Growers, site contractors and inspection firms ask us, one customer at a time, for a carrier that takes a sprayer, load bed or mast over soft ground while the operator walks clear of it. We need a radio-controlled electric chassis on two rubber tracks, steered by their speed difference. Each customer's attachment has its own fixing pattern and stands on a flat seat. The battery must lift out with the attachment in place. It works outdoors in mud, dust and rain. The owner must be able to change a track with hand tools. It must hold on a slope with the power off. An emergency stop to ISO 13850 must be within reach at one end.

We are a small steel fabrication shop with one welder and one fitter. Press dies and moulds can't be paid back at this volume.

| Need | Target or limit |
|---|---|
| Volume | 60 a year |
| Works cost | 8,000 euros |
| Payload, level ground | 300 kg, centre up to 250 mm above the seat |
| Top speed | 3.6 km/h |
| Slope, empty | 25 degrees, up to a quarter of running time |
| Running time, loaded, level | 4 h |
| Supply and drive power | 48 V (our chargers), 2,500 W in all |
| Mass without payload | at most 380 kg |
| Mean ground pressure, loaded | at most 20 kPa |
| Length × width | at most 2,000 × 1,250 mm |
| Seat height | at most 500 mm |
| Seat, length × width | at least 500 × 550 mm |
| Clearance between the tracks | at least 130 mm |

# The design

**What the ground and the load ask**

1. I size at the limits: 380 kg of machine and 300 kg of payload weigh 680 × 9.81 = 6.67 kN. On a kerb, one wheel station may carry one side's whole half, 3.34 kN.

2. I take rolling resistance as 0.075 of the weight. A sprocket with a pitch radius of 127.5 mm then needs, per side:
   - 25 degrees, empty: 380 × 9.81 × (0.423 + 0.068) / 2 × 0.1275 = 117 N m.
   - Loaded pivot turn, friction 0.5, even pressure: about 128 N m to scrub and 32 N m to roll, 160 N m in all.

**Where the weight sits**

3. The track is 200 mm wide with 1,085 mm on the ground, so the mean pressure is 6,670 / (2 × 200 × 1,085) = 15.4 kPa. A 150 mm track would give 20.5 kPa and fail.

4. The seat could lie amidships, which suits balance best, but it would cover the battery. I put it at the rear, as the rim of an open bay round the drives, and lay the battery across the frame ahead of it as a counterweight. The price is that the payload's centre lies only 22 mm ahead of the last road wheel. I therefore limit the drives' ramps to 0.1 g.

5. The rim is 560 × 640 mm, of 50 × 40 × 3 tube. Its top stays undrilled, since every customer's pattern differs.

**Turning 3,000 rpm into a walking pace**

6. An in-line motor and planetary reducer would lie across the machine. From the middle to the drive plate there are 290 mm, and a 190 mm motor leaves 100 mm for the reducer. A planetary set also costs more. A 40:1 worm reducer turns the motor lengthwise and suits the cost aim. It wastes about a quarter of the power.

7. Each side has a 1,250 W, 4 N m servo motor:
   - Speed: 3,000 / 40 = 75 rpm, or 1.0 m/s.
   - Rated: 4 × 40 × 0.75 = 120 N m, against 117.
   - From rest the worm passes only about 0.44. The motor's 9 N m peak then gives 158 N m, just under the 160 of the pivot turn. The drive's 80 A could push it to 10.5 N m and 185, which the motor's maker must allow and which is to be tested.
   - The 5 N m spring brake holds 200 N m at the sprocket before friction helps. The slope asks 100.

8. The reducer carries the inner end of a 25 mm shaft in 42CrMo4. One 6206 bearing, 50 mm from the sprocket's middle, takes the track's pull. At the 270 N m peak, with 1 kN of pretension in each run, the pull is 2.1 + 2 = 4.1 kN. Where the shaft's keyway for the hub reaches full width, 33 mm from the sprocket's middle, that bends the shaft to about 109 MPa, with 97 MPa of torsion. At the sharp step beside the bearing, 42.5 mm out, it is 115 MPa before the notch, so the step needs a radius and the shaft a fatigue sum. Reducer and bearing housing share one 80 mm bore in a 12 mm drive plate, so they line up to about 0.1 mm.

9. The sprocket is a flat 12 mm plate with 18 teeth. Two dowels carry the torque from its hub: 270 / 0.029 / 2 = 4.7 kN each, 59 MPa in shear.

**Carrying the belt without springs**

10. At 1 m/s, sprung bogies would add cost for little comfort. Eight twin wheels a side, 132 mm across and 155 mm apart, run on fixed axles and straddle the belt's horns with 3 mm to spare at the horns' feet. A ninth twin carries the upper run.

11. The axles sit in a 40 mm square rail hung below a 40 × 50 mm beam by 6 mm straps. In the rail's rear overhang, 3.34 kN × 59.5 mm gives about 41 MPa. At the front, the tensioner's guides cover the beam's sides, so a short post replaces the straps there.

12. Axles welded into the rail would be cheaper, but a bent one would scrap the frame. Plain 17 mm axles slide through welded bushes instead, and a bolt at each end clamps the bearings' inner rings.

**Tightening and changing a track**

13. The 286 mm idler discs ride on a fork that slides in channels beside the beam, 12 mm back and 48 mm out. An M20 screw pushes the fork and also draws it back. A grease cylinder with a recoil spring would absorb a trapped stone, but costs more and needs seals. The rigid tensioner leaves that load open.

14. Fully back, the idler clears the first road wheel by 4 mm, too little travel to free a belt. So the two discs come off sideways, one bolt each. I estimate 265 mm of slack against the 100 mm that the horns need.

**A frame that takes twist**

15. Four cross members join the track frames. They have 5 mm walls in S355, because they take the twist when one track climbs. Stringers, sills and bay are 3 mm S235 tube.

**Power and stopping**

16. Fifteen iron phosphate cells give 48 V and 80 Ah, 3.84 kWh. Level running needs 500 N × 1 m/s / (0.75 × 0.85) = 785 W, which gives 4.9 h.

17. Main leads are 25 mm², with a 150 A fuse in the pack; each drive has 10 mm² behind 70 A. The main positive lead runs through clamps on two cross members. Control leads enter the controller's box by separate glands, the battery's data lead by a plug, and the board's sockets differ wherever the pin-outs do.

18. Brakes dropped at full speed would pull 0.55 g, and a loaded chassis tips back at about 0.5 g. The stop button therefore first has the drives slow the tracks on their 0.1 g ramp, which takes 1 / 0.98 = 1.0 s and 0.5 m. The button has two channels, each with its own timer on the controller's board. After 1.2 s, whatever the drives have done, one drops the contactor and brakes, the other cuts the drives' torque. Power returns only after the isolator is turned off and on.

19. The end plate ends 450 mm above the ground, too low for the button. A 40 × 12 mm post behind the rim, held by two of the end plate's screws, carries it at 630 mm in a sealed box with a yellow cover. A 500 N pull on the button bends the post to about 160 MPa, at the hole round its cable's gland.

20. Down 25 degrees, each sprocket returns about 660 W, of which some 440 W passes the worm. Each drive has a 500 W resistor under the floor.

**Making 60 a year**

- Tubes: sawn square, mitred only at the rim's front corners. Few need drilling.
- Plates, discs and sprockets: laser-cut, so they need no dies. The sprocket is then bored, reamed and hardened.
- Wheels, idler discs and bearing housings: grey iron, sand-cast with 3 degrees of draft on the wheels' and discs' hubs and rims, then turned. A pattern is affordable where a mould is not.
- Axles, bushes, hubs and shafts: turned.
- Axle bushes, forks and drive plates: finished after welding, which would pull finished bores out of line.
- Battery case and lid: laser-cut and folded.
- Bought: tracks, motors, reducers, bearings, cells, drives and switchgear.

**Assembly and service**

1. Weld each track frame in a jig, join the two, add bay and floor, finish the bores, coat with the fits masked.
2. Fit tension screws, forks and idler axles.
3. Bolt motors to reducers and reducers to the drive plates, then fit housings, shafts, hubs and sprockets.
4. Fit axles and wheels, lay the tracks on, slide in the idler discs, tension and lock.
5. Fit the electrics, end plate, stop post and battery. Run it on blocks first.

The battery comes out after four screws and its plugs. At about 36 kg it needs two people, hence four handles.

**Check against the brief**

- Payload: missed as it stands. Its rim carries 300 kg on level ground (all of it in the middle of the 610 mm front span gives 2,940 × 610 / 4 / 5,800 = 77 MPa, in S235), but a lost supply in reverse may tip it back. Stability, above all in an emergency stop in reverse, and a pivot turn from rest are to be tested. I estimate that it tips back at about 0.5 g. It must not carry the payload on slopes. The spring brakes alone, dropped on the move, pull 2 × 200 / 0.1275 = 3.1 kN, or 0.47 g, and rolling resistance makes that 0.55 g, before the worm's friction adds to it. The stop button's ramp avoids that. A lost supply, or drives that fail to slow, still drops the brakes on the move, so before release they must be made softer, yet still hold the slope. Brakes that just hold its 100 N m would, through a worm that passes two thirds, pull 2 × 100 / 0.1275 / 0.67 = 2.3 kN, or 0.43 g with rolling resistance, so whether one brake torque can do both is to be tested. The model still has the 5 N m brakes.
- Speed: met, 3.6 km/h.
- Slope: 117 of 120 N m, a thin margin, to be tested. The drives' heat model holds the quarter duty.
- Running time: 4.9 h calculated, to be tested.
- Supply and power: met, 48 V and 2 × 1,250 W. Whether the existing chargers end at the cells' 15 × 3.65 = 54.8 V is to be checked.
- Mass: planned at 300 kg; the pieces add up to about 345 kg. Within 380, to be weighed.
- Mean ground pressure: met, 15.4 kPa at the mass limit. Under the rear wheels it is higher.
- Length: met, about 1,830 mm over the stop button, and 1,880 with the idler fully out. Width: met, 1,100 mm.
- Seat: met, 450 mm high, 560 × 640 mm.
- Clearance: met, 147 mm under the sills.
- Battery removal: met, if the attachment stays within the rim, 374 mm behind the case.
- Track change and holding on a slope: to be tested.
- Emergency stop: reach met. The button is at the rear, 630 mm above the ground, where ISO 13850 advises at least 600 mm, and has a yellow ground behind it. Its post leaves the seat flat but gets in the way of attachments that overhang the rear. The button stands 55 mm behind the tracks, so backing into a wall can break it; it needs a guard, which isn't in the model yet. The stop circuit's performance level, at least c, must be worked out, and the circuit tested.
- Radio control: a receiver is fitted. A two-stick hand transmitter of the same make, paired with it, must go with each chassis, but isn't among the parts yet. If the signal is lost, the controller must stop the tracks on the 0.1 g ramp. Range and loss of signal are to be tested.
- Rain, mud and dust: missed. The servo drives and fuse holders in the bay, and the converter, minus bar and battery connectors ahead of it, have no sealed housing. An attachment can roof the bay, but the units ahead of it still need a cover. A mast roofs nothing, so both these and the drives and fuses in the bay must go under gasketed covers of the chassis' own before any is sold; how they then lose their heat has to be worked out.
- Works cost: not costed; parts and hours must be priced against the 8,000 euros before release. Worm reducers, fixed wheels, the screw tensioner and sawn tube serve it.
- Volume: no dies or moulds are needed, but the hours must show whether one welder and one fitter can build 60 a year.
- Another weak spot: a stone in the track loads shaft and idler directly. That load must be worked out, and the tension screw sprung if they can't take it.

design.py (build123d, millimetres) builds the pieces and their assembly, and ends with product, the parts list, where each made piece names the folder of its shop programs. Its other words: bodies: what moves as one, the first standing still; joins: how the copies of a body hold; joints: a tree, each at 0 in the pose drawn; stops: copies that meet at the end of a range; couples: gears, screws, belts and cables; rolls: how it runs on the floor; cables: drawn only; order: each copy with the way it comes from, and how far; show: about six seconds of the product at work; along: threaded on before the wire is fixed; carries: the load of its use; yearly: how many are made in a year; spec: the ratings, loads, sizes and flows of such a product; drives: what moves each axis; tools: tool points with their payload. Part 1 of 3:

FILE: design.py
"""Electric rubber-tracked robot chassis: welded tube frame, two worm-geared servo drives, skid steering.

X runs from the idlers to the sprockets, Z is up; the left track lies at -Y.
"""

import math

from build123d import *


UP = (Align.CENTER, Align.CENTER, Align.MIN)
DOWN = (Align.CENTER, Align.CENTER, Align.MAX)
SIDES = {"left": -1, "right": 1}
TAP_DRILL = {3: 2.5, 4: 3.3, 5: 4.2, 6: 5, 8: 6.8, 10: 8.5, 20: 17.5}
PITCH = {3: 0.5, 4: 0.7, 5: 0.8, 6: 1, 8: 1.25, 10: 1.5, 20: 2.5}
CLEAR = {3: 3.4, 4: 4.5, 5: 5.5, 6: 6.6, 8: 9, 10: 11}
CLINCH_HOLE, CLINCH_SHANK = {3: 4.2, 4: 5.4, 6: 8.7}, 1.4  # self-clinching nuts and standoffs
STUD_D, STUD_L = 5, 12  # flush self-clinching studs
BLIND_NUTS = {3: (6.35, 9.6, 6), 4: (7.95, 11.2, 7.1)}  # outside, length, depth of thread
RIVET_HOLE, RIVET_HEAD, RIVET_L = 9, 11, 11.5  # countersunk rivet nuts M6

# ---- Track: 200 wide, 86 links of 44.5 pitch
TRACK_Y, TRACK_W, LINKS = 450, 200, 86
BELT_T, BELT_EDGE_T, WHEEL_PATH_W = 21, 16, 146
CORD = 14.5  # the steel cords lie this far from the inner face
WINDOW, FIRST_WINDOW = 22, -28  # a window lies this far along the track from the sprocket's crown
REAR_BEND = 260  # the stiff belt leaves the last road wheel in a bend of this radius
LUG_H = 15
LUG_FOOT = [(-32, 19), (32, 19), (32, 58), (14, 97), (-14, 97), (-32, 58)]
LUG_TOP = [(-24, 27), (24, 27), (24, 56), (9, 90), (-9, 90), (-24, 56)]
LUG_GROOVES = [(-17, 32, 58), (-8.5, 32, 68), (0, 32, 85), (8.5, 32, 68), (17, 32, 58)]  # along the track, from, to
HORN_H, HORN_Y, HORN_FOOT, HORN_TIP = 26, 23, (20, 16), (6, 7)

# ---- Axes
WHEEL_D, WHEEL_PITCH, WHEEL_COUNT = 132, 155, 8
WHEEL_SINK = 1  # the weight presses the road wheels this far into the rubber
ROLLING_R = WHEEL_D / 2 - WHEEL_SINK
WHEEL_Z = LUG_H + BELT_T + ROLLING_R
WHEEL_XS = [WHEEL_PITCH * (i - (WHEEL_COUNT - 1) / 2) for i in range(WHEEL_COUNT)]
CARRIER_X, CARRIER_Z = 10, 300
IDLER_X, IDLER_Z, IDLER_D = -742, 202, 286
SPROCKET_X, SPROCKET_Z = 703, 261
TENSION_OUT, TENSION_BACK = 48, 12  # travel of the idler

# ---- Frame
TUBE_W, TUBE_H, WALL, TUBE_R = 50, 40, 3, 4.5  # beams, cross members, sills and rim
CROSS_WALL, CROSS_R = 5, 6  # the cross members take the frame's twist
POST_T = 30  # posts and stringers are 50 x 30 and 40 x 30
SHEET, THIN_SHEET, FLOOR_T, FLAT_BAR, PLATE, THICK_PLATE = 3, 2, 4, 6, 12, 15
BEAM_Z, BEAM_X = IDLER_Z, (-640, 562)
BEAM_TOP, BEAM_BOTTOM = BEAM_Z + TUBE_W / 2, BEAM_Z - TUBE_W / 2
RAIL, RAIL_L, AXLE_HOLE = 40, 1150, 24.2  # the lower rail behind the wheels
STRAP_W, STRAP_LAP = 36, 14
STRAP_L = BEAM_BOTTOM + STRAP_LAP - (WHEEL_Z - 10)
RAIL_POST_X, *STRAP_XS = [x + WHEEL_PITCH / 2 for x in WHEEL_XS[:-1]]
RAIL_POST_L = BEAM_BOTTOM - WHEEL_Z - RAIL / 2
CARRIER_POST_L = CARRIER_Z + 24 - BEAM_TOP
CAP_INSET, VENT = 1, 4
DRAIN_D, DRAIN_RISE = 6, 9  # in the carrier post's front wall, above the weld: it lets out what enters by the cap's vent
FLOOR_Z = BEAM_TOP - TUBE_H
BAY_X, BAY_Y, BAY_TOP = (240, 800), 320, 450
CROSS_XS = (-101, BAY_X[0] + TUBE_W / 2, 533)
CROSS_L = 2 * TRACK_Y - TUBE_H
POST_L = BAY_TOP - TUBE_H - BEAM_TOP
END_POST_L = BAY_TOP - TUBE_H - FLOOR_Z
BAY_L, BAY_IN = BAY_X[1] - BAY_X[0], BAY_Y - TUBE_W
STRINGER_Y = 210  # stringers and floor
STRINGER_LS = [b - a - TUBE_W for a, b in zip(CROSS_XS, CROSS_XS[1:])]
GUSSET = 60
END_PLATE_Z = FLOOR_Z - TUBE_H
END_SCREW_Y, END_SCREW_Z = 130, 300
END_SCREWS = [(s * y, z) for s in (-1, 1) for y, z in ((END_SCREW_Y, BAY_TOP - TUBE_H / 2), (BAY_Y - TUBE_W / 2, END_SCREW_Z), (END_SCREW_Y, FLOOR_Z - TUBE_H / 2))]

# ---- Tensioner
GUIDE_X, GUIDE_W, GUIDE_H, GUIDE_WALL = (-560, -400), 50, 25, 5  # rolled channel, its inside milled to these walls
FRONT_CROSS_X, FRONT_CROSS_L = GUIDE_X[1] - 5 - TUBE_W / 2, CROSS_L - 2 * GUIDE_H
ARM_H, ARM_EYE, ARM_TAIL, ARM_PLAY = 39, 28, 424, 0.8
ARM_BORE = 25  # H7, reamed in line through the welded fork; the idler bolts clamp each arm between two spacers
ARM_IN = TUBE_H / 2 + ARM_PLAY
ARM_STOP = GUIDE_X[0] - TENSION_BACK - IDLER_X  # this face of the arm meets the guide's mouth
ARM_HORN_END, ARM_HORN_TOP = 214, 90
STOP_SCREW = (GUIDE_X[1] + TENSION_OUT + 13 / 2 - IDLER_X, 5)  # its head meets the guide's rear end
TENSION_Z, TENSION_D = BEAM_TOP + 37, 20  # an open spanner's head, 70 across, clears the beam
PUSH_X, PUSH_H = -536, 48  # face on which the thrust washer bears
THRUST_WASHER = (13, 35, 5)  # DIN 6340, hardened: it spreads the load of the screw's shoulder over the push plate
SCREW_X = PUSH_X + THRUST_WASHER[2]
BLOCK_X, BLOCK_T, BLOCK_W, BLOCK_H = -487, 25, 35, 60  # from its front face
SCREW_L, SCREW_HEAD, SCREW_AF, SCREW_TIP_D, SCREW_THREAD = 180, 13, 30, 12, 140
LOCK_NUT_T = 10
CLIP_AT = THRUST_WASHER[2] + THICK_PLATE + 0.8
SCREW_TIP = CLIP_AT + 4.5

# ---- Bearings (bore, outside, width) and their DIN 472 circlips (thickness, groove, groove width, lug, back, gap)
WHEEL_BEARING, WHEEL_CLIP = (17, 40, 17.5), (1.75, 42.5, 1.85, 5.8, 3.9, 7.2)  # 3203
IDLER_BEARING, IDLER_CLIP = (25, 52, 20.6), (2, 55, 2.15, 6.7, 4.7, 7.6)  # 3205
SHAFT_BEARING, SHAFT_CLIP = (30, 62, 16), (2, 65, 2.15, 7.3, 5.5, 8.1)  # 6206
WHEEL_FIT, SHAFT_FIT, HOUSING_FIT = -0.02, 0.012, 0.02  # on the diameter: rings that turn are pressed (N7, k5), those that stand slide in

# ---- Road wheel, from its inner face, which lies WHEEL_IN from the track's middle
DRAFT, CAST_R = math.tan(math.radians(3)), 3
WHEEL_IN, WHEEL_W, WHEEL_RIM, WHEEL_HUB_D, WHEEL_WEB = 34, 30, 8, 60, (11, 17)
WHEEL_SEAT, WHEEL_THROAT, RIB_T, RIB_TOP, RIBS = 6, 34, 6, 26, 4
CAP_D, CAP_T, CAP_DOME_D, CAP_H, CAP_PCD, CAP_TAP = 60, 3, 36, 7, 50, 9
AXLE_PLAY, AXLE_CHAMFER, AXLE_DRAW = 0.04, 0.8, 1  # axles are plain and come out; each ends this far short of its washers, so that the bolts clamp the inner rings
BUSH_D, BUSH_END, BUSH_COLLAR = 24, WHEEL_IN + WHEEL_SEAT, (28, 4)  # the collar stops the bush on the rail for welding
AXLE_D, AXLE_END, AXLE_TAP = WHEEL_BEARING[0] - AXLE_PLAY, BUSH_END + WHEEL_BEARING[2] - AXLE_DRAW, 14
WHEEL_WASHER = (8.4, 23, 4)  # DIN 6340, hardened
CAP_OUTLINE = [(CAP_DOME_D / 2 - 3, CAP_H), (CAP_DOME_D / 2, CAP_T + 1), (CAP_DOME_D / 2, CAP_T), (CAP_D / 2 - 0.6, CAP_T), (CAP_D / 2, CAP_T - 0.6), (CAP_D / 2, 0)]
CAP_SPIGOT = [(19.4, -2.5), (19.9, -2), (19.9, 0), (CAP_D / 2, 0)]  # a clear fit in the bearing bore
CAP_ROOM_D, CAP_ROOM = 26, 3.5

# ---- Idler disc, from its inner face
IDLER_IN, IDLER_W, IDLER_RIM, IDLER_HUB_D, IDLER_HUB_L, IDLER_WEB = 38, 22, 13, 88, 34, (9, 16)
IDLER_SEAT, IDLER_THROAT, IDLER_TAP = 6, 45, 25
IDLER_AXLE_D, IDLER_AXLE_END = IDLER_BEARING[0] - AXLE_PLAY, IDLER_IN + IDLER_SEAT + IDLER_BEARING[2] - AXLE_DRAW
SPACER_D, SPACER_BORE, SPACER_L = 32, 25.2, IDLER_IN + IDLER_SEAT - ARM_IN - THICK_PLATE

# ---- Drive line; stations are distances from the chassis' middle plane
TEETH, ROOT_R, TIP_R, TOOTH_FOOT, TOOTH_TIP = 18, 113, 131, 19, 8
DISC_D, DISC_HOLE_PCD, DISC_HOLE = 204, 148, 8
HUB_PILOT, HUB_PCD, HUB_BOLTS = 38, 58, 6
DOWEL_D, DOWEL_L, DOWEL_PLAY = 10, 30, 0.1  # two dowels carry the torque from hub to sprocket, under the outer disc
DOWEL_OVER, DOWEL_SEAT = 0.01, DOWEL_D - 0.02  # m6, pressed into holes from an undersize dowel reamer
SHAFT_D, KEY_W, KEY_H, KEY_DEPTH, KEY_TOP = 25, 8, 7, 4, 15.8  # DIN 6885 keys
REDUCER_Y, WORM_RISE, RATIO = 205, 63, 40
PLATE_Y, PLATE_X, PLATE_TOP = BAY_Y - POST_T, (CROSS_XS[2] + TUBE_W / 2, BAY_X[1] - POST_T), 335  # drive plate
PILOT_D, FLANGE_D, FLANGE_PCD = 80, 120, 100
HOUSING_Y, HOUSING_FLANGE, HOUSING_D, HOUSING_SPIGOT = PLATE_Y + PLATE, 14, 76, 7  # bearing housing
HOUSING_L, HOUSING_SHOULDER, HOUSING_THROAT, HOUSING_HOLLOW = 113, 8, 55, 62
BEARING_Y = HOUSING_Y + HOUSING_L - 7 - SHAFT_BEARING[2]
HUB_Y = BEARING_Y + SHAFT_BEARING[2]
HUB_FACE = TRACK_Y - PLATE / 2 - FLAT_BAR - HUB_Y
HUB_L, HUB_FLANGE, HUB_FLANGE_D = HUB_FACE + PLATE + 2 * FLAT_BAR + 1, 12, 76
HUB_NOSE = [(18.5, 0), (19, 0.5), (19, 8), (22, 11), (22, HUB_FACE - HUB_FLANGE), (HUB_FLANGE_D / 2 - 0.5, HUB_FACE - HUB_FLANGE), (HUB_FLANGE_D / 2, HUB_FACE - HUB_FLANGE + 0.5)]
HUB_TAIL = [(HUB_PILOT / 2 - 0.9, HUB_L), (HUB_PILOT / 2 - 0.1, HUB_L - 0.8), (HUB_PILOT / 2 - 0.1, HUB_FACE), (HUB_FLANGE_D / 2 - 0.5, HUB_FACE), (HUB_FLANGE_D / 2, HUB_FACE - 0.5)]
WASHER_D = HUB_PILOT - 2  # the sprocket comes off over it
SHAFT_Y = REDUCER_Y - 52  # inner end of the drive shaft
SHAFT_L, SHAFT_COLLAR, SHAFT_TAP = HUB_Y + HUB_L - 1 - SHAFT_Y, 37, 22
SHAFT_STEPS = [y - SHAFT_Y for y in (HOUSING_Y, BEARING_Y - 30, BEARING_Y, HUB_Y - 0.5)]
SEAT_R, NECK_R = (SHAFT_BEARING[0] + SHAFT_FIT) / 2, 15
SHAFT_INNER = [(11.48, 0), (12.48, 1), (12.48, SHAFT_STEPS[0]), (NECK_R, SHAFT_STEPS[0] + 5), (NECK_R, SHAFT_STEPS[1] - 5), (SHAFT_COLLAR / 2, SHAFT_STEPS[1])]
SHAFT_OUTER = [(11.48, SHAFT_L), (12.48, SHAFT_L - 1), (12.48, SHAFT_STEPS[3]), (SEAT_R - 0.8, SHAFT_STEPS[3]), (SEAT_R, SHAFT_STEPS[3] - 0.8), (SEAT_R, SHAFT_STEPS[2]), (SHAFT_COLLAR / 2, SHAFT_STEPS[2])]
SHAFT_KEYS = [(REDUCER_Y - SHAFT_Y, 80), (HUB_Y + HUB_L / 2 - SHAFT_Y, 45)]  # middle, length

# ---- Reducer (about its output axis) and motor (from its flange)
CASE_X, CASE_Y, CASE_Z, CASE_HOLES = 86, 51.5, (-72, 105), (60, 42.5)
MOTOR_FACE, END_PAD_Z = -128, 74
MOTOR_W, MOTOR_L, MOTOR_CAP_L, MOTOR_PCD, MOTOR_SHAFT = 90, 160, 30, 100, 19
MOTOR_X, MOTOR_Z = SPROCKET_X + MOTOR_FACE, SPROCKET_Z + WORM_RISE
MOTOR_GLANDS = (-148, -175)  # power and brake; encoder

# ---- Battery
BATTERY_X, BATTERY_W, BATTERY_L, BATTERY_Z, BATTERY_H = -258, 248, 504, 162, 192
BATTERY_FACE = BATTERY_X + BATTERY_W / 2
LID_H, LID_PLAY, LID_SCREW_DROP, LID_HOLE = 18, 0.4, 12, 4  # the screws draw the case's tall walls out to the lid
GASKET_T, GASKET_SQUEEZED, GASKET_W = 6, 4, 10  # between the case's edge and the lid
LID_TOP = BATTERY_Z + BATTERY_H + GASKET_SQUEEZED + THIN_SHEET
LID_SCREWS = ([-210, -105, 0, 105, 210], [-80, 0, 80])  # along the long and the short sides
GLAND_YS, GLAND_Z, BUTTON_Y = [-220 + 36 * i for i in range(5)], 320, -36
HANDLE_Y, HANDLE_Z, HANDLE_HOLES = 140, 256, (-32, 32)  # two on each long wall, so that it lifts level
FOOT, FOOT_L, FOOT_HOLES, FOOT_HOLE_OUT = 30, 200, (-75, 75), 18
TRAY_X, TRAY_L, TRAY_H = (FRONT_CROSS_X + TUBE_W / 2, CROSS_XS[0] - TUBE_W / 2), 580, 50
MODULE_X, MODULE_YS, CELL = BATTERY_X - 8, (-92, 41, 174), (36, 130, 170)
MODULE_PLATE, MODULE_HOLES, MODULE_COVER, MODULE_POST = 2, (198, 70), 4, 6
BMS_X, BMS_Y, BMS_STUDS, BMS_FOOT, BMS_HOLES, TAP_SOCKET_Y = BATTERY_X - 30, -205, (-60, -20, 20, 60), 3, (150, 74), 24
BMS_STANDOFF = 8
BMS_Z = BATTERY_Z + BMS_STANDOFF
FUSE_AT, FUSE_FOOT, FUSE_HOLES = (-255, 302), (116, 70, 3), (104, 0)  # x, z on the inside of the left wall
VALVE_AT, VALVE_D = (-205, 310), 25  # y, z of the pressure relief valve on the front wall

# ---- Electrics on the floor: place, foot (length, width, thickness) and the screws' spacing
UNITS = {
    "Servo drive": ([(400, -85), (400, 85)], (180, 105, 4), (168, 80)),
    "Contactor": ([(665, -80)], (60, 84, 4), (0, 70)),
    "Drive fuse block": ([(620, 50)], (70, 84, 4), (0, 72)),
    "Minus bar": ([(205, -118)], (30, 130, 4), (0, 118)),
    "Converter": ([(100, 145)], (110, 60, 4), (98, 0)),
    "Receiver": ([(-40, 140)], (40, 74, 4), (0, 62)),
    "Charge socket": ([(-25, -158)], (48, 58, 4), (0, 47)),
    "Battery socket": ([(90, -130)], (86, 78, 4), (0, 67)),
    "Branch fuse": ([(715, -10)], (24, 64, 4), (0, 52)),
    "Controller box": ([(90, 8)], (140, 168, 4), (120, 156)),
}
RESISTOR_AT, RESISTOR, RESISTOR_FOOT, RESISTOR_HOLES = (455, 232), (300, 60, 30), (335, 60, 4), (320, 0)  # under the floor beside each sill, away from hands and plastics
RESISTOR_LEAD, FLOOR_GLAND_Y = 22, 165
BOX, BOX_WALL, BOX_LID, BOX_SCREWS, BOX_GLAND_Z = (170, 140, 40), 3, 8, (156, 126), 16
BOARD_AT, BOARD, BOARD_HOLES, BOARD_BOSS = UNITS["Controller box"][0][0], (110, 116, 1.6), (60, 106), 11
BOX_INSERTS = ((3, BOARD_HOLES, BOARD_BOSS, 7.5), (4, BOX_SCREWS, BOX[2], 10))  # thread, spacing, top, depth
SOCKET_X = 45  # latching Micro-Fit sockets at the board's front (-1) and rear (1) edges, and their y; each faces its own entry in the box
SOCKETS = {"J4": (1, 44), "J2": (1, 22), "J3": (1, 0), "J6": (1, -22), "J5": (1, -44), "J1": (-1, 44), "J7": (-1, 22), "J8": (-1, -22)}
POLES, POLE_PITCH = {"J1": 1, "J2": 4, "J3": 2, "J4": 2, "J5": 2, "J6": 5, "J7": 3, "J8": 6}, 3  # poles in a row
TWO_ROWS = {"J1", "J3"}  # so that leads can't be swapped, only the brakes' sockets, which have one pin-out, are alike
PEG_D, PEG_OUT, PEG_IN = 3, 4.32, 2.15  # Molex 43650 (one row) and 43045 (two): one peg in the middle, or from four poles in a row one at each end
GLANDS = {16: (18, 21, 7, 9.2), 12: (14, 19, 7, 6.5)}  # by thread: across flats, height, length of thread, bore
STOP_ENTRY, ISOLATOR_AT, ISOLATOR_HOLES = (END_SCREW_Y, 368), (-95, 374), 54  # y, z on the end plate; the stop button's cable passes the first
PANEL_X = BAY_X[1] + SHEET
STOP_AT, STOP_POST_W = (END_SCREW_Y, 630), 40  # y, z of the stop button, on a post behind the end plate
STOP_BOX, STOP_BOX_SCREWS, STOP_BOX_FOOT, STOP_BOX_HOLES = (72, 51), (58, 58), (40, 96, 4), (28, 84)  # side, and height without the cover
STOP_BACK, STOP_CABLE = PANEL_X + PLATE, 27  # the box's back, and how far behind it the cable enters
STOP_X = STOP_BACK + STOP_BOX[1] + SHEET  # the face of the box's cover
CLAMP_YS, CLAMP_WINDOW = (-145, 8), (46, 22)  # cable clamps on the bay's cross members, for the main lead and the control wires
TIE_AT, TIE_BORE = (-8, -130, 306), 19  # a cable tie gathers the battery's load and data leads


# ======== Helpers
def ring_of(diameter, count, start=0):
    """Points on a pitch circle."""
    return [(diameter / 2 * math.cos(a), diameter / 2 * math.sin(a)) for a in (math.radians(start + 360 * k / count) for k in range(count))]


def corners(length, width):
    """The corners of a rectangle about the origin; two points if one size is 0."""
    return sorted({(a * length / 2 + 0.0, b * width / 2 + 0.0) for a in (-1, 1) for b in (-1, 1)})


def half_section(points):
    """A section through the Z axis, from (radius, z) points."""
    with BuildSketch(Plane.XZ) as section:
        with BuildLine():
            Polyline(*points, close=True)
        make_face()
    return section.sketch


def outline(points, plane=Plane.XY, radius=0):
    """A flat polygon, its corners rounded."""
    with BuildSketch(plane) as flat:
        with BuildLine():
            Polyline(*points, close=True)
        make_face()
        if radius:
            fillet(flat.vertices(), radius)
    return flat.sketch


def tube_section(width, height, wall=WALL, radius=TUBE_R):
    """A welded steel hollow section across X."""
    with BuildSketch(Plane.YZ) as section:
        RectangleRounded(width, height, radius)
        RectangleRounded(width - 2 * wall, height - 2 * wall, radius - wall, mode=Mode.SUBTRACT)
    return section.sketch


def sawn_tube(width, height, length, axles=(), rivet_nuts=(), **section):
    """A tube along X about its middle, drilled from +Y: through both walls for axles, through one for rivet nuts."""
    with BuildPart() as tube:
        extrude(tube_section(width, height, **section), amount=length / 2, both=True)
        for x in axles:
            with Locations(Plane((x, width / 2, 0), z_dir=(0, 1, 0))):
                Hole(AXLE_HOLE / 2, width)
        for x in rivet_nuts:
            with Locations(Plane((x, width / 2, 0), z_dir=(0, 1, 0))):
                CounterSinkHole(RIVET_HOLE / 2, RIVET_HEAD / 2, 2 * WALL, 90)
    return tube.part


def tapped_hole(size, depth):
    """What drill and tap take out below z = 0: the thread, three pitches of core hole, and the drill's point."""
    core, floor = TAP_DRILL[size] / 2, depth + 3 * PITCH[size]
    with BuildPart() as hole:
        revolve(half_section([(0, 0), (size / 2, 0), (size / 2, -depth), (core, -depth), (core, -floor), (0, -floor - 0.6 * core)]), Axis.Z)
    return hole.part


def bearing_bore(bearing, fit, clip, start, throat, seat, mouth):
    """Section of a bearing's bore: throat, shoulder, seat, DIN 472 groove and lead-in."""
    r, groove = (bearing[1] + fit) / 2, seat[1]
    return [(0, start), (throat / 2, start), (throat / 2, seat[0]), (r, seat[0]), (r, groove), (clip[1] / 2, groove), (clip[1] / 2, groove + clip[2]),
            (r, groove + clip[2]), (r, mouth - 0.8), (r + 0.8, mouth), (0, mouth)]


def dished_section(diameter, rim, width, hub_d, hub_l, web, stock=0):
    """Half section of a cast wheel: hub, web and rim, with draft from the web; with stock, as it is cast."""
    r, inner, hub, (low, high) = diameter / 2, diameter / 2 - rim, hub_d / 2, web
    roots = [(hub + DRAFT * low, low), (inner - DRAFT * low, low), (inner - DRAFT * (width - high), high), (hub + DRAFT * (hub_l - high), high)]
    if stock:
        tread = [(r + stock, -stock), (r + stock + DRAFT * width / 2, (low + high) / 2), (r + stock, width + stock)]
    else:
        tread = [(r - 1, 0), (r, 1), (r, width - 1), (r - 1, width)]
    with BuildSketch(Plane.XZ) as section:
        with BuildLine():
            Polyline((0, -stock), (hub - DRAFT * stock, -stock), *roots[:2], (inner + DRAFT * stock, -stock), *tread, (inner + DRAFT * stock, width + stock),
                     *roots[2:], (hub - DRAFT * stock, hub_l + stock), (0, hub_l + stock), close=True)
        make_face()
        fillet([v for v in section.vertices() if any(math.dist((v.X, v.Y), p) < 0.01 for p in roots)], CAST_R)
    return section.sketch


def folded_section(points, thickness, plane):
    """Section of bent sheet whose middle runs through the points; the inner radius is one thickness."""
    with BuildSketch(plane) as section:
        with BuildLine():
            FilletPolyline(*points, radius=1.5 * thickness)
            offset(amount=thickness / 2, side=Side.BOTH, kind=Kind.INTERSECTION)
        make_face()
        (xa, ya), (xb, yb) = points[0], points[-1]
        for (x, y), (u, v) in (((xa, ya), points[1]), ((xb, yb), points[-2])):
            with Locations(Location((x, y), math.degrees(math.atan2(y - v, x - u)))):
                Rectangle(thickness, 2 * thickness, align=(Align.MIN, Align.CENTER), mode=Mode.SUBTRACT)
    return section.sketch


def folded_pan(width, length, height):
    """An open box of thin sheet standing on z = 0; the long walls lap the short ones. The corners are welded shut, but drawn as cut"""
    t, bend = THIN_SHEET, 2 * THIN_SHEET
    trough = lambda span: [(-span / 2 + t / 2, height), (-span / 2 + t / 2, t / 2), (span / 2 - t / 2, t / 2), (span / 2 - t / 2, height)]
    with BuildPart() as pan:
        extrude(folded_section(trough(width), t, Plane.XZ), amount=length / 2 - bend, both=True)
        extrude(folded_section(trough(length), t, Plane.YZ), amount=width / 2 - bend, both=True)
        with Locations(*[(s * (width - t) / 2, 0, bend + 1) for s in (-1, 1)]):
            Box(t, length, height - bend - 1, align=UP)
        with Locations(*[(0, s * (length - t) / 2, bend + 1) for s in (-1, 1)]):
            Box(width - 2 * t - 1, t, height - bend - 1, align=UP)
    return pan.part


def lid_screw_seats(width, length, z):
    """Where the lid's screws meet the four walls of a box."""
    return ([Plane((s * width / 2, y, z), z_dir=(s, 0, 0)) for s in (1, -1) for y in LID_SCREWS[0]]
            + [Plane((x, s * length / 2, z), z_dir=(0, s, 0)) for s in (1, -1) for x in LID_SCREWS[1]])


# ======== Track (bought by width, pitch and number of links)
def track_wraps(depth):
    """The wheels that the track wraps, clockwise from the sprocket: x, z, radius at that depth in the belt, and the angles at which it comes on and leaves."""
    wheels = [(SPROCKET_X, SPROCKET_Z, ROOT_R), (WHEEL_XS[-1], LUG_H + BELT_T + REAR_BEND, REAR_BEND), (WHEEL_XS[0], WHEEL_Z, ROLLING_R),
              (IDLER_X, IDLER_Z, IDLER_D / 2), (CARRIER_X, CARRIER_Z, WHEEL_D / 2)]
    leaves = [math.atan2(b[1] - a[1], b[0] - a[0]) + math.acos((a[2] - b[2]) / math.dist(a[:2], b[:2])) for a, b in zip(wheels, wheels[1:] + wheels[:1])]
    return [(x, z, r + depth, leaves[k - 1], leaves[k - 1] - (leaves[k - 1] - leaves[k]) % math.tau) for k, (x, z, r) in enumerate(wheels)]


def on_wrap(wrap, angle):
    return (wrap[0] + wrap[2] * math.cos(angle), wrap[1] + wrap[2] * math.sin(angle))


def track_loop(depth):
    """The area inside the track at that depth in the belt."""
    wraps = track_wraps(depth)
    with BuildSketch(Plane.XZ) as loop:
        with BuildLine():
            for a, b in zip(wraps, wraps[1:] + wraps[:1]):
                ThreePointArc(on_wrap(a, a[3]), on_wrap(a, (a[3] + a[4]) / 2), on_wrap(a, a[4]))
                Line(on_wrap(a, a[4]), on_wrap(b, b[3]))
        make_face()
    return loop.sketch


WRAPS = track_wraps(CORD)
RUNS = [(a[2] * (a[3] - a[4]), math.dist(on_wrap(a, a[4]), on_wrap(b, b[3]))) for a, b in zip(WRAPS, WRAPS[1:] + WRAPS[:1])]
LINK = sum(map(sum, RUNS)) / LINKS
WINDOW_START = FIRST_WINDOW + WRAPS[0][2] * (WRAPS[0][3] - math.pi / 2)
SPROCKET_TURN = math.degrees(WRAPS[0][3] - (WINDOW_START + 4 * LINK) / WRAPS[0][2])  # a tooth stands in the middle of the fifth window


def on_track(links):
    """The place on the belt's inner face that many links along it: x along the track, z outward."""
    s = (WINDOW_START + links * LINK) % (LINK * LINKS)
    for wrap, (arc, straight) in zip(WRAPS, RUNS):
        if s <= arc + straight:
            angle, on = wrap[3] - min(s, arc) / wrap[2], max(s - arc, 0)
            out, along = Vector(math.cos(angle), 0, math.sin(angle)), Vector(math.sin(angle), 0, -math.cos(angle))
            return Plane(Vector(wrap[0], 0, wrap[1]) + out * (wrap[2] - CORD) + along * on, along, out).location
        s -= arc + straight


def make_track():
    sunk = 5  # the lugs reach this far into the belt, which curves away under them
    root = [(x + (x - u) * sunk / LUG_H, y + (y - v) * sunk / LUG_H) for (x, y), (u, v) in zip(LUG_FOOT, LUG_TOP)]
    with BuildPart() as lug:
        loft([outline(root, Plane.XY.offset(BELT_T - sunk), 7), outline(LUG_TOP, Plane.XY.offset(BELT_T + LUG_H), 6)], ruled=True)
        for x, start, end in LUG_GROOVES:
            with Locations((x, (start + end) / 2, BELT_T + LUG_H)):
                Box(2.5, end - start, 2.5, align=DOWN, mode=Mode.SUBTRACT)
    with BuildPart() as horn:
        for size, z in ((HORN_FOOT, 2), (HORN_TIP, -HORN_H)):
            with BuildSketch(Plane.XY.offset(z)):
                Rectangle(*size)
        loft(ruled=True)
    with BuildPart() as track:
        extrude(track_loop(BELT_T), amount=TRACK_W / 2, both=True)
        extrude(track_loop(BELT_T - BELT_EDGE_T), amount=TRACK_W / 2, both=True, mode=Mode.SUBTRACT)
        extrude(track_loop(BELT_T - BELT_EDGE_T), amount=WHEEL_PATH_W / 2, both=True)
        extrude(track_loop(0), amount=TRACK_W / 2, both=True, mode=Mode.SUBTRACT)
        with Locations(*[on_track(k) * Pos(0, 0, BELT_T / 2) for k in range(LINKS)]):
            Box(WINDOW, WINDOW, BELT_T + 6, mode=Mode.SUBTRACT)
        with Locations(*[on_track(k + 0.5) * Pos(0, s * HORN_Y) for k in range(LINKS) for s in (-1, 1)]):
            add(horn.part)
        with Locations(*[on_track(k) * Rot(0, 0, 180 * (k + 1)) for k in range(LINKS)]):
            add(lug.part)
        split(bisect_by=Plane.XY)  # the floor presses the lugs flat
    return track.part


# ======== Welded frame
def make_track_beam():
    return sawn_tube(TUBE_H, TUBE_W, BEAM_X[1] - BEAM_X[0])


def make_axle_rail():
    return sawn_tube(RAIL, RAIL, RAIL_L, axles=WHEEL_XS)


def make_rail_post():
    return sawn_tube(RAIL, RAIL, RAIL_POST_L)


CARRIER_HOLE = CARRIER_Z - BEAM_TOP - CARRIER_POST_L / 2
CARRIER_DRAIN = (DRAIN_RISE - CARRIER_POST_L / 2, 0, RAIL / 2)


def make_carrier_post():
    with BuildPart() as tube:
        add(sawn_tube(RAIL, RAIL, CARRIER_POST_L, axles=[CARRIER_HOLE]))
        with Locations(CARRIER_DRAIN):
            Hole(DRAIN_D / 2, 2 * WALL)
    return tube.part


def make_cross_member():
    return sawn_tube(TUBE_W, TUBE_H, CROSS_L, wall=CROSS_WALL, radius=CROSS_R)


def make_front_cross_member():
    return sawn_tube(TUBE_W, TUBE_H, FRONT_CROSS_L, wall=CROSS_WALL, radius=CROSS_R)


def make_long_stringer():
    return sawn_tube(POST_T, TUBE_H, STRINGER_LS[0])


def make_short_stringer():
    return sawn_tube(POST_T, TUBE_H, STRINGER_LS[1])


def make_sill():
    return sawn_tube(TUBE_W, TUBE_H, BAY_L)


def make_end_tube():
    """Closes the rim and the sills at the rear, and carries the end plate."""
    return sawn_tube(TUBE_W, TUBE_H, 2 * BAY_IN, rivet_nuts=[-END_SCREW_Y, END_SCREW_Y])


def make_bay_post():
    return sawn_tube(TUBE_W, POST_T, POST_L)


END_POST_HOLE = END_SCREW_Z - FLOOR_Z - END_POST_L / 2


def make_end_post():
    return sawn_tube(POST_T, TUBE_W, END_POST_L, rivet_nuts=[END_POST_HOLE])


def mitred_tube(length, ends):
    """A rim tube of that length at its outer (-Y) side, mitred at the given ends."""
    with BuildPart() as tube:
        extrude(tube_section(TUBE_W, TUBE_H), amount=length / 2, both=True)
        for end in ends:
            split(bisect_by=Plane((end * (length - TUBE_W) / 2, 0, 0), z_dir=(-end, -1, 0)))
    return tube.part


def make_rim_side():
    return mitred_tube(BAY_L, [-1])


def make_rim_front():
    return mitred_tube(2 * BAY_Y, [-1, 1])


def make_hanger_strap():
    with BuildPart() as strap:
        with BuildSketch():
            RectangleRounded(STRAP_W, STRAP_L, 2)
        extrude(amount=FLAT_BAR)
    return strap.part


def tube_cap(width, height):
    with BuildPart() as cap:
        with BuildSketch():
            RectangleRounded(width - 2 * CAP_INSET, height - 2 * CAP_INSET, TUBE_R - CAP_INSET)
            with Locations((0, 8 - height / 2)):
                Circle(VENT / 2, mode=Mode.SUBTRACT)  # vents the tube for welding, and drains it
        extrude(amount=SHEET)
    return cap.part


def make_beam_cap():
    return tube_cap(TUBE_H, TUBE_W)


def make_rail_cap():
    return tube_cap(RAIL, RAIL)


def make_gusset():
    with BuildPart() as gusset:
        extrude(outline([(6, 0), (GUSSET, 0), (GUSSET, 5), (5, GUSSET), (0, GUSSET), (0, 6)]), amount=FLAT_BAR)
    return gusset.part


def make_drive_plate():
    """Its H7 bore is finished in the welded frame; it takes the reducer's spigot from inside and the housing's from outside."""
    with BuildPart() as plate:
        with BuildSketch():
            with Locations((PLATE_X[0] - SPROCKET_X, FLOOR_Z - SPROCKET_Z)):
                Rectangle(PLATE_X[1] - PLATE_X[0], PLATE_TOP - FLOOR_Z, align=Align.MIN)
            Circle(PILOT_D / 2, mode=Mode.SUBTRACT)
            with Locations(*ring_of(FLANGE_PCD, 4)):
                Circle(CLEAR[8] / 2, mode=Mode.SUBTRACT)
            with Locations(*ring_of(FLANGE_PCD, 4, 45)):
                Circle(10 / 2, mode=Mode.SUBTRACT)  # M10
        extrude(amount=PLATE)
    return plate.part


def unit_screws(name):
    places, _, spacing = UNITS[name]
    return [(x + u, y + v) for x, y in places for u, v in corners(*spacing)]


UNIT_SCREWS = [p for name in UNITS for p in unit_screws(name)]
RESISTOR_SCREWS = [(RESISTOR_AT[0] + u, s * RESISTOR_AT[1] + v) for s in (-1, 1) for u, v in corners(*RESISTOR_HOLES)]
FLOOR_GLANDS = [(RESISTOR_AT[0], s * FLOOR_GLAND_Y) for s in (-1, 1)]
FLOOR_DRAINS = [(x, 0) for x in (-55, 305, 735)]


def make_floor():
    front, narrow = CROSS_XS[0] - 15, STRINGER_Y + 5
    half = [(front, narrow), (BAY_X[0], narrow), (BAY_X[0], BAY_IN), (BAY_X[1] - TUBE_W, BAY_IN)]
    with BuildPart() as floor:
        extrude(outline([(x, -y) for x, y in half] + half[::-1]), amount=FLOOR_T)
        for places, d in ((UNIT_SCREWS + RESISTOR_SCREWS, 4), (FLOOR_GLANDS, 12.3), (FLOOR_DRAINS, 12)):  # M4, glands and drains
            with Locations(*places):
                Cylinder(d / 2, FLOOR_T, align=UP, mode=Mode.SUBTRACT)
    return floor.part


TRAY_W, TRAY_MID = TRAY_X[1] - TRAY_X[0], sum(TRAY_X) / 2
FOOT_SCREWS = [(BATTERY_X + x, s * (BATTERY_L / 2 + FOOT_HOLE_OUT)) for s in (-1, 1) for x in FOOT_HOLES]
BMS_SCREWS = [(BMS_X + x, BMS_Y + y) for x, y in corners(*BMS_HOLES)]
MODULE_STUDS = [(MODULE_X + u, y + v) for y in MODULE_YS for u, v in corners(*MODULE_HOLES)]
FUSE_STUDS = [(FUSE_AT[0] + u, FUSE_AT[1] + v) for u, v in corners(*FUSE_HOLES)]


def make_battery_tray():
    x = (TRAY_W - FLOOR_T) / 2
    with BuildPart() as tray:
        extrude(folded_section([(-x, TRAY_H), (-x, FLOOR_T / 2), (x, FLOOR_T / 2), (x, TRAY_H)], FLOOR_T, Plane.XZ), amount=TRAY_L / 2, both=True)
        with Locations(*[(x - TRAY_MID, y) for x, y in FOOT_SCREWS]):
            Cylinder(CLINCH_HOLE[6] / 2, FLOOR_T, align=UP, mode=Mode.SUBTRACT)
    return tray.part


REDUCER_END_BOLTS = [(s * REDUCER_Y + k * CASE_HOLES[1], SPROCKET_Z + END_PAD_Z) for s in (-1, 1) for k in (-1, 1)]
ISOLATOR_SCREWS = [(ISOLATOR_AT[0] + u, ISOLATOR_AT[1] + v) for u, v in corners(ISOLATOR_HOLES, ISOLATOR_HOLES)]


def make_end_plate():
    """Drawn as seen from behind: x is the chassis' Y, y its Z."""
    with BuildPart() as plate:
        with BuildSketch():
            with Locations((0, (END_PLATE_Z + BAY_TOP) / 2)):
                RectangleRounded(2 * BAY_Y, BAY_TOP - END_PLATE_Z, TUBE_R)
            for places, d in ((END_SCREWS, 7), (REDUCER_END_BOLTS, 10), (ISOLATOR_SCREWS, CLEAR[4]), ([ISOLATOR_AT], 50), ([STOP_ENTRY], 12.3)):  # ISO 273 coarse; M12 gland
                with Locations(*places):
                    Circle(d / 2, mode=Mode.SUBTRACT)
        extrude(amount=SHEET)
    return plate.part


POST_SCREWS = [(y, z) for y, z in END_SCREWS if y == END_SCREW_Y]
STOP_BOX_FEET = [(STOP_AT[0] + u, STOP_AT[1] + v) for u, v in corners(*STOP_BOX_HOLES)]


def make_stop_post():
    """Drawn like the end plate, and held by two of its screws; the cable's gland stands in the large hole"""
    top = STOP_AT[1] + STOP_BOX_FOOT[1] / 2
    with BuildPart() as post:
        with BuildSketch():
            with Locations((STOP_AT[0], (END_PLATE_Z + top) / 2)):
                RectangleRounded(STOP_POST_W, top - END_PLATE_Z, TUBE_R)
            for places, d in ((POST_SCREWS, 7), ([STOP_ENTRY], 20), (STOP_BOX_FEET, 4)):  # the last are M4
                with Locations(*places):
                    Circle(d / 2, mode=Mode.SUBTRACT)
        extrude(amount=PLATE)
    return post.part


# ======== Tensioner and idler
def make_guide_channel():
    with BuildPart() as guide:
        with BuildSketch(Plane.YZ):
            Rectangle(GUIDE_W, GUIDE_H, align=(Align.CENTER, Align.MIN))
            with Locations((0, GUIDE_WALL)):
                Rectangle(GUIDE_W - 2 * GUIDE_WALL, GUIDE_H, align=(Align.CENTER, Align.MIN), mode=Mode.SUBTRACT)
        extrude(amount=(GUIDE_X[1] - GUIDE_X[0]) / 2, both=True)
    return guide.part


def make_thrust_block():
    with BuildPart() as block:
        with Locations((0, BLOCK_H / 2 - (TENSION_Z - BEAM_TOP))):
            Box(BLOCK_W, BLOCK_H, BLOCK_T, align=UP)
        Cylinder(TENSION_D / 2, BLOCK_T, align=UP, mode=Mode.SUBTRACT)  # M20
    return block.part


def make_fork_arm():
    h = ARM_H / 2
    with BuildPart() as arm:
        with BuildSketch():
            add(outline([(0, -h), (ARM_TAIL - 44, -h), (ARM_TAIL, 8), (ARM_TAIL, h), (ARM_STOP, h), (ARM_STOP, h + THICK_PLATE), (ARM_HORN_END, h + THICK_PLATE),
                         (ARM_HORN_END, ARM_HORN_TOP), (ARM_STOP - 10, ARM_HORN_TOP), (ARM_STOP - 70, h), (0, h)]))
            Circle(ARM_EYE)
            Circle(ARM_BORE / 2, mode=Mode.SUBTRACT)
            with Locations(STOP_SCREW):
                Circle(8 / 2, mode=Mode.SUBTRACT)  # M8
        extrude(amount=THICK_PLATE)
    return arm.part


def make_push_plate():
    with BuildPart() as plate:
        Box(2 * ARM_IN, PUSH_H, THICK_PLATE, align=UP)
        Cylinder((SCREW_TIP_D + 0.5) / 2, THICK_PLATE, align=UP, mode=Mode.SUBTRACT)
    return plate.part


SCREW_OUTLINE = [(SCREW_TIP_D / 2 - 0.6, -SCREW_TIP), (SCREW_TIP_D / 2, 0.6 - SCREW_TIP), (SCREW_TIP_D / 2, 0), (TENSION_D / 2 - 1.2, 0), (TENSION_D / 2, 1.2), (TENSION_D / 2, SCREW_L)]
CLIP_GROOVE = (11.5, 1.1)  # DIN 471, 12 x 1


def make_tension_screw():
    """M20 with a hexagon head; its tip is captive in the push plate, so it draws the fork back too."""
    with BuildPart() as screw:
        revolve(half_section([(0, -SCREW_TIP), *SCREW_OUTLINE, (0, SCREW_L)]), Axis.Z)
        with BuildSketch(Plane.XY.offset(SCREW_L)):
            RegularPolygon(SCREW_AF / 2, 6, major_radius=False)
        extrude(amount=SCREW_HEAD)
        with BuildSketch(Plane.XY.offset(-CLIP_AT)):
            Circle(SCREW_TIP_D)
            Circle(CLIP_GROOVE[0] / 2, mode=Mode.SUBTRACT)
        extrude(amount=-CLIP_GROOVE[1], mode=Mode.SUBTRACT)
    return screw.part


def plain_axle(diameter, end, size, depth):
    """One diameter from end to end, with a lead-in and a tapped hole at each."""
    with BuildPart() as axle:
        Cylinder(diameter / 2, 2 * end)
        chamfer(axle.edges().filter_by(GeomType.CIRCLE), AXLE_CHAMFER)
        with Locations(Pos(0, 0, end), Rot(180, 0, 0) * Pos(0, 0, end)):
            add(tapped_hole(size, depth), mode=Mode.SUBTRACT)
    return axle.part


def make_idler_axle():
    return plain_axle(IDLER_AXLE_D, IDLER_AXLE_END, 10, IDLER_TAP)


def make_idler_spacer():
    return make_ring(SPACER_BORE, SPACER_D, SPACER_L)


def make_fork_spacer():
    """Stands between the fork's arms"""
    return make_ring(SPACER_BORE, SPACER_D, 2 * ARM_IN)


def make_idler_washer():
    """Thick enough to bridge the bearing's bore under the bolt's full preload."""
    return make_ring(CLEAR[10], SPACER_D, FLAT_BAR)


IDLER_DISH = (IDLER_D, IDLER_RIM, IDLER_W, IDLER_HUB_D, IDLER_HUB_L, IDLER_WEB)
IDLER_BORE = bearing_bore(IDLER_BEARING, WHEEL_FIT, IDLER_CLIP, 0, IDLER_THROAT, (IDLER_SEAT, IDLER_SEAT + IDLER_BEARING[2]), IDLER_HUB_L)


def make_idler_disc():
    with BuildPart() as disc:
        revolve(dished_section(*IDLER_DISH), Axis.Z)
        revolve(half_section(IDLER_BORE), Axis.Z, mode=Mode.SUBTRACT)
    return disc.part


# ======== Road wheels and carrier rollers
WHEEL_DISH = (WHEEL_D, WHEEL_RIM, WHEEL_W, WHEEL_HUB_D, WHEEL_W, WHEEL_WEB)
WHEEL_BORE = bearing_bore(WHEEL_BEARING, WHEEL_FIT, WHEEL_CLIP, 0, WHEEL_THROAT, (WHEEL_SEAT, WHEEL_SEAT + WHEEL_BEARING[2]), WHEEL_W)
CAP_HOLES = ring_of(CAP_PCD, 3, 90)


def wheel_casting(stock=0):
    foot = RIB_T / 2 + DRAFT * (RIB_TOP - WHEEL_WEB[1])
    with BuildPart() as rib:
        with BuildSketch(Plane.YZ.offset(WHEEL_HUB_D / 2 - 2)) as section:
            half = [(foot + 5, WHEEL_WEB[1] - 2), (foot + 5, WHEEL_WEB[1] - 0.5), (foot, WHEEL_WEB[1]), (RIB_T / 2, RIB_TOP)]
            Polygon(*half, *[(-y, z) for y, z in half[::-1]], align=None)
            fillet([v for level in section.vertices().group_by(Axis.Y)[-2:] for v in level], 2.5)
        extrude(amount=(WHEEL_D - WHEEL_HUB_D) / 2 - WHEEL_RIM + 4)
    with BuildPart() as casting:
        revolve(dished_section(*WHEEL_DISH, stock), Axis.Z)
        with PolarLocations(0, RIBS):
            add(rib.part)
    return casting.part


def make_road_wheel():
    with BuildPart() as wheel:
        add(wheel_casting())
        revolve(half_section(WHEEL_BORE), Axis.Z, mode=Mode.SUBTRACT)
        with Locations(*[(x, y, WHEEL_W) for x, y in CAP_HOLES]):
            add(tapped_hole(4, CAP_TAP), mode=Mode.SUBTRACT)
    return wheel.part


def make_hub_cap():
    with BuildPart() as cap:
        revolve(half_section([(0, CAP_H), *CAP_OUTLINE, *CAP_SPIGOT[-2::-1], (CAP_ROOM_D / 2, CAP_SPIGOT[0][1]), (CAP_ROOM_D / 2, CAP_ROOM), (0, CAP_ROOM)]), Axis.Z)
        with Locations(*CAP_HOLES):
            Cylinder(CLEAR[4] / 2, CAP_T, align=UP, mode=Mode.SUBTRACT)
    return cap.part


def make_wheel_axle():
    return plain_axle(AXLE_D, AXLE_END, 8, AXLE_TAP)


BUSH_NOSE = [(BUSH_D / 2 - 0.5, -BUSH_END), (BUSH_D / 2, 0.5 - BUSH_END), (BUSH_D / 2, RAIL / 2), (BUSH_COLLAR[0] / 2, RAIL / 2)]
BUSH_TAIL = [(BUSH_D / 2 - 0.5, BUSH_END), (BUSH_D / 2, BUSH_END - 0.5), (BUSH_D / 2, RAIL / 2 + BUSH_COLLAR[1]), (BUSH_COLLAR[0] / 2, RAIL / 2 + BUSH_COLLAR[1])]
BUSH_MOUTH = [(WHEEL_BEARING[0] / 2 + 0.5, BUSH_END), (WHEEL_BEARING[0] / 2, BUSH_END - 0.5)]


def make_axle_bush():
    """Welded into the rail and then reamed H7; its ends space the two wheels' bearings"""
    with BuildPart() as bush:
        revolve(half_section([*BUSH_NOSE, *BUSH_TAIL[::-1], *BUSH_MOUTH, *[(r, -z) for r, z in BUSH_MOUTH[::-1]]]), Axis.Z)
    return bush.part


# ======== Sprocket and its shaft
DOWELS = ring_of(HUB_PCD, 2, 90)


def make_sprocket():
    with BuildPart() as sprocket:
        with BuildSketch() as flat:
            Circle(ROOT_R)
            with PolarLocations(0, TEETH):
                Polygon((ROOT_R - 1, -TOOTH_FOOT / 2), (TIP_R, -TOOTH_TIP / 2), (TIP_R, TOOTH_TIP / 2), (ROOT_R - 1, TOOTH_FOOT / 2), align=None)
            fillet(flat.vertices(), 3)
            Circle(HUB_PILOT / 2, mode=Mode.SUBTRACT)
            with Locations(*ring_of(HUB_PCD, HUB_BOLTS)):
                Circle(CLEAR[8] / 2, mode=Mode.SUBTRACT)
            with Locations(*DOWELS):
                Circle((DOWEL_D + DOWEL_PLAY) / 2, mode=Mode.SUBTRACT)
        extrude(amount=PLATE)
    return sprocket.part


def make_side_disc():
    """A disc on each side of the sprocket centres it between the track's horns. They are plated, since powder would creep under the bolts."""
    with BuildPart() as disc:
        with BuildSketch():
            Circle(DISC_D / 2)
            Circle((HUB_PILOT + 0.4) / 2, mode=Mode.SUBTRACT)
            with Locations(*ring_of(HUB_PCD, HUB_BOLTS)):
                Circle(CLEAR[8] / 2, mode=Mode.SUBTRACT)
            with Locations(*ring_of(DISC_HOLE_PCD, HUB_BOLTS, -12)):
                Circle(DISC_HOLE / 2, mode=Mode.SUBTRACT)
        extrude(amount=FLAT_BAR)
    return disc.part


def make_inner_disc():
    """The dowels pass through it"""
    with BuildPart() as disc:
        add(make_side_disc())
        with Locations(*DOWELS):
            Cylinder((DOWEL_D + 0.5) / 2, FLAT_BAR, align=UP, mode=Mode.SUBTRACT)
    return disc.part


HUB_BORE = [(SHAFT_D / 2 + 0.8, HUB_L), (SHAFT_D / 2, HUB_L - 0.8), (SHAFT_D / 2, 0.8), (SHAFT_D / 2 + 0.8, 0)]


def make_sprocket_hub():
    with BuildPart() as hub:
        revolve(half_section([*HUB_NOSE, *HUB_TAIL[::-1], *HUB_BORE]), Axis.Z)
        Box(KEY_TOP, KEY_W, HUB_L, align=(Align.MIN, Align.CENTER, Align.MIN), mode=Mode.SUBTRACT)
        with Locations(*[(x, y, HUB_FACE) for x, y in ring_of(HUB_PCD, HUB_BOLTS)]):
            Cylinder(8 / 2, HUB_FLANGE, align=DOWN, mode=Mode.SUBTRACT)  # M8
        with Locations(*[(x, y, HUB_FACE) for x, y in DOWELS]):
            Cylinder(DOWEL_SEAT / 2, HUB_FLANGE, align=DOWN, mode=Mode.SUBTRACT)
    return hub.part


def make_end_washer():
    with BuildPart() as washer:
        Cylinder(WASHER_D / 2, FLAT_BAR, align=UP)
        Cylinder(CLEAR[10] / 2, FLAT_BAR, align=UP, mode=Mode.SUBTRACT)
    return washer.part


def make_drive_shaft():
    """0.04 under size in reducer and hub. The reducer carries its inner end, and one 6206 beside the sprocket carries and locates the other;
    the 140 of free shaft between them give way to the 0.1 by which the two can be out of line."""
    with BuildPart() as shaft:
        revolve(half_section([(0, 0), *SHAFT_INNER, *SHAFT_OUTER[::-1], (0, SHAFT_L)]), Axis.Z)
        with BuildSketch(Plane.YZ.offset(SHAFT_D / 2 - KEY_DEPTH)):
            for middle, length in SHAFT_KEYS:
                with Locations((0, middle)):
                    SlotOverall(length, KEY_W, rotation=90)
        extrude(amount=KEY_H, mode=Mode.SUBTRACT)
        with Locations((0, 0, SHAFT_L)):
            add(tapped_hole(10, SHAFT_TAP), mode=Mode.SUBTRACT)
    return shaft.part


HOUSING_NOSE = [(HOUSING_D / 2 - 1, HOUSING_L), (HOUSING_D / 2, HOUSING_L - 1), (HOUSING_D / 2, HOUSING_FLANGE + 2), (HOUSING_D / 2 + 2, HOUSING_FLANGE),
                (FLANGE_D / 2 - 0.5, HOUSING_FLANGE), (FLANGE_D / 2, HOUSING_FLANGE - 0.5)]

HOUSING_FOOT = [(PILOT_D / 2 - 0.83, -HOUSING_SPIGOT), (PILOT_D / 2 - 0.03, 0.8 - HOUSING_SPIGOT), (PILOT_D / 2 - 0.03, 0), (FLANGE_D / 2 - 0.5, 0), (FLANGE_D / 2, 0.5)]
HOUSING_SEAT = BEARING_Y - HOUSING_Y
HOUSING_BORE = bearing_bore(SHAFT_BEARING, HOUSING_FIT, SHAFT_CLIP, -HOUSING_SPIGOT, HOUSING_THROAT, (HOUSING_SEAT, HUB_Y - HOUSING_Y), HOUSING_L)
HOUSING_INSIDE = [(HOUSING_HOLLOW / 2 + 0.5, -HOUSING_SPIGOT), (HOUSING_HOLLOW / 2, 0.5 - HOUSING_SPIGOT), (HOUSING_HOLLOW / 2, HOUSING_SEAT - HOUSING_SHOULDER - 4),
                  (HOUSING_THROAT / 2, HOUSING_SEAT - HOUSING_SHOULDER)]
HEAD_HOLE = 15


def make_bearing_housing():
    with BuildPart() as housing:
        revolve(half_section([(0, -HOUSING_SPIGOT), *HOUSING_FOOT, *HOUSING_NOSE[::-1], (0, HOUSING_L)]), Axis.Z)
        revolve(half_section(HOUSING_BORE), Axis.Z, mode=Mode.SUBTRACT)
        revolve(half_section([(0, -HOUSING_SPIGOT), *HOUSING_INSIDE, (0, HOUSING_INSIDE[-1][1])]), Axis.Z, mode=Mode.SUBTRACT)
        with Locations(*ring_of(FLANGE_PCD, 4, 45)):
            Cylinder(CLEAR[10] / 2, HOUSING_FLANGE, align=UP, mode=Mode.SUBTRACT)
        with Locations(*ring_of(FLANGE_PCD, 4)):
            Cylinder(HEAD_HOLE / 2, HOUSING_FLANGE, align=UP, mode=Mode.SUBTRACT)  # clears the heads of the reducer's screws
    return housing.part


# ======== Battery box and controller
WALL_HOLES = [(1, y, GLAND_Z, 16.3) for y in GLAND_YS] + [(1, BUTTON_Y, GLAND_Z, 22.3), (-1, *VALVE_AT, VALVE_D + 0.3)]  # rear (1) or front (-1) wall, y, z, diameter
HANDLES = [(way, s * HANDLE_Y) for way in (1, -1) for s in (-1, 1)]
HANDLE_SCREWS = [(way, y + v, HANDLE_Z) for way, y in HANDLES for v in HANDLE_HOLES]
LID_W, LID_L = (size + 2 * (THIN_SHEET + LID_PLAY) for size in (BATTERY_W, BATTERY_L))


def make_battery_case():
    with BuildPart() as case:
        add(folded_pan(BATTERY_W, BATTERY_L, BATTERY_H))
        with Locations(*lid_screw_seats(BATTERY_W, BATTERY_L, LID_TOP - LID_SCREW_DROP - BATTERY_Z)):
            Cylinder(CLINCH_HOLE[3] / 2, THIN_SHEET, align=DOWN, mode=Mode.SUBTRACT)
        with Locations(*[(x - BATTERY_X, y) for x, y in BMS_SCREWS]):
            Cylinder(CLINCH_HOLE[3] / 2, THIN_SHEET, align=UP, mode=Mode.SUBTRACT)
        with Locations(*[(x - BATTERY_X, y) for x, y in MODULE_STUDS]):
            Cylinder(STUD_D / 2, THIN_SHEET, align=UP, mode=Mode.SUBTRACT)
        with Locations(*[Plane((x - BATTERY_X, -BATTERY_L / 2, z - BATTERY_Z), z_dir=(0, 1, 0)) for x, z in FUSE_STUDS]):
            Cylinder(STUD_D / 2, THIN_SHEET, align=UP, mode=Mode.SUBTRACT)
        for way, y, z, d in WALL_HOLES + [(*screw, CLINCH_HOLE[4]) for screw in HANDLE_SCREWS]:
            with Locations(Plane((way * BATTERY_W / 2, y, z - BATTERY_Z), z_dir=(way, 0, 0))):
                Cylinder(d / 2, THIN_SHEET, align=DOWN, mode=Mode.SUBTRACT)
    return case.part


def make_battery_lid():
    with BuildPart() as lid:
        add(folded_pan(LID_W, LID_L, LID_H))
        with Locations(*lid_screw_seats(LID_W, LID_L, LID_SCREW_DROP)):
            Cylinder(LID_HOLE / 2, THIN_SHEET, align=DOWN, mode=Mode.SUBTRACT)
    return lid.part


GASKET_OUT = (BATTERY_W - 1, BATTERY_L - 1)
GASKET_IN = tuple(size - 2 * GASKET_W for size in GASKET_OUT)


def make_lid_gasket():
    with BuildPart() as gasket:
        with BuildSketch():
            Rectangle(*GASKET_OUT)
            Rectangle(*GASKET_IN, mode=Mode.SUBTRACT)
        extrude(amount=GASKET_T)
    return gasket.part


def make_battery_foot():
    with BuildPart() as foot:
        extrude(outline([(0, 0), (FOOT, 0), (FOOT, WALL), (WALL, WALL), (WALL, FOOT), (0, FOOT)], Plane.YZ), amount=FOOT_L / 2, both=True)
        with Locations(*[(x, FOOT_HOLE_OUT) for x in FOOT_HOLES]):
            Cylinder(CLEAR[6] / 2, WALL, align=UP, mode=Mode.SUBTRACT)
    return foot.part


def socket_pegs(reference):
    (end, y), poles = SOCKETS[reference], POLES[reference]
    return [(end * (SOCKET_X + PEG_OUT), y + v) for _, v in corners(0, POLE_PITCH * (poles - 1) - 2 * PEG_IN if poles > 3 else 0)]


def make_controller_board():
    with BuildPart() as board:
        with BuildSketch():
            Rectangle(*BOARD[:2])
            with Locations(*corners(*BOARD_HOLES)):
                Circle(3.2 / 2, mode=Mode.SUBTRACT)
            with Locations(*[peg for reference in SOCKETS for peg in socket_pegs(reference)]):
                Circle(PEG_D / 2, mode=Mode.SUBTRACT)
        extrude(amount=BOARD[2])
    return board.part


# ======== Bought: fasteners and bearings
def make_ring(bore, outside, width):
    with BuildPart() as ring:
        Cylinder(outside / 2, width, align=UP)
        Cylinder(bore / 2, width, align=UP, mode=Mode.SUBTRACT)
    return ring.part


def make_inner_ring(bore, outside, width):
    return make_ring(bore, bore + 0.32 * (outside - bore), width)


def make_outer_ring(bore, outside, width):
    return make_ring(bore + 0.32 * (outside - bore) + 0.2, outside, width)


def shank(size, length):
    return half_section([(0, 0), (size / 2, 0), (size / 2, 0.6 * PITCH[size] - length), (size / 2 - 0.6 * PITCH[size], -length), (0, -length)])


def make_cap_screw(size, length):
    """ISO 4762"""
    head, key = {3: (5.5, 2.5), 4: (7, 3), 6: (10, 5), 8: (13, 6), 10: (16, 8)}[size]
    with BuildPart() as screw:
        revolve(half_section([(0, 0), (head / 2, 0), (head / 2, 0.9 * size), (head / 2 - 0.1 * size, size), (0, size)]), Axis.Z)
        revolve(shank(size, length), Axis.Z)
        with BuildSketch(Plane.XY.offset(size)):
            RegularPolygon(key / 2, 6, major_radius=False)
        extrude(amount=-0.55 * size, mode=Mode.SUBTRACT)
    return screw.part


def make_button_screw(size, length):
    """ISO 7380"""
    head, height, key = {3: (5.7, 1.65, 2), 4: (7.6, 2.2, 2.5), 6: (10.5, 3.3, 4)}[size]
    with BuildPart() as screw:
        with BuildSketch(Plane.XZ):
            with BuildLine():
                Polyline((0.62 * key, height), (0, height), (0, 0), (head / 2, 0), (head / 2, 0.15 * height))
                RadiusArc((0.62 * key, height), (head / 2, 0.15 * height), 0.6 * head)
            make_face()
        revolve(axis=Axis.Z)
        revolve(shank(size, length), Axis.Z)
        with BuildSketch(Plane.XY.offset(height)):
            RegularPolygon(key / 2, 6, major_radius=False)
        extrude(amount=-0.6 * height, mode=Mode.SUBTRACT)
    return screw.part
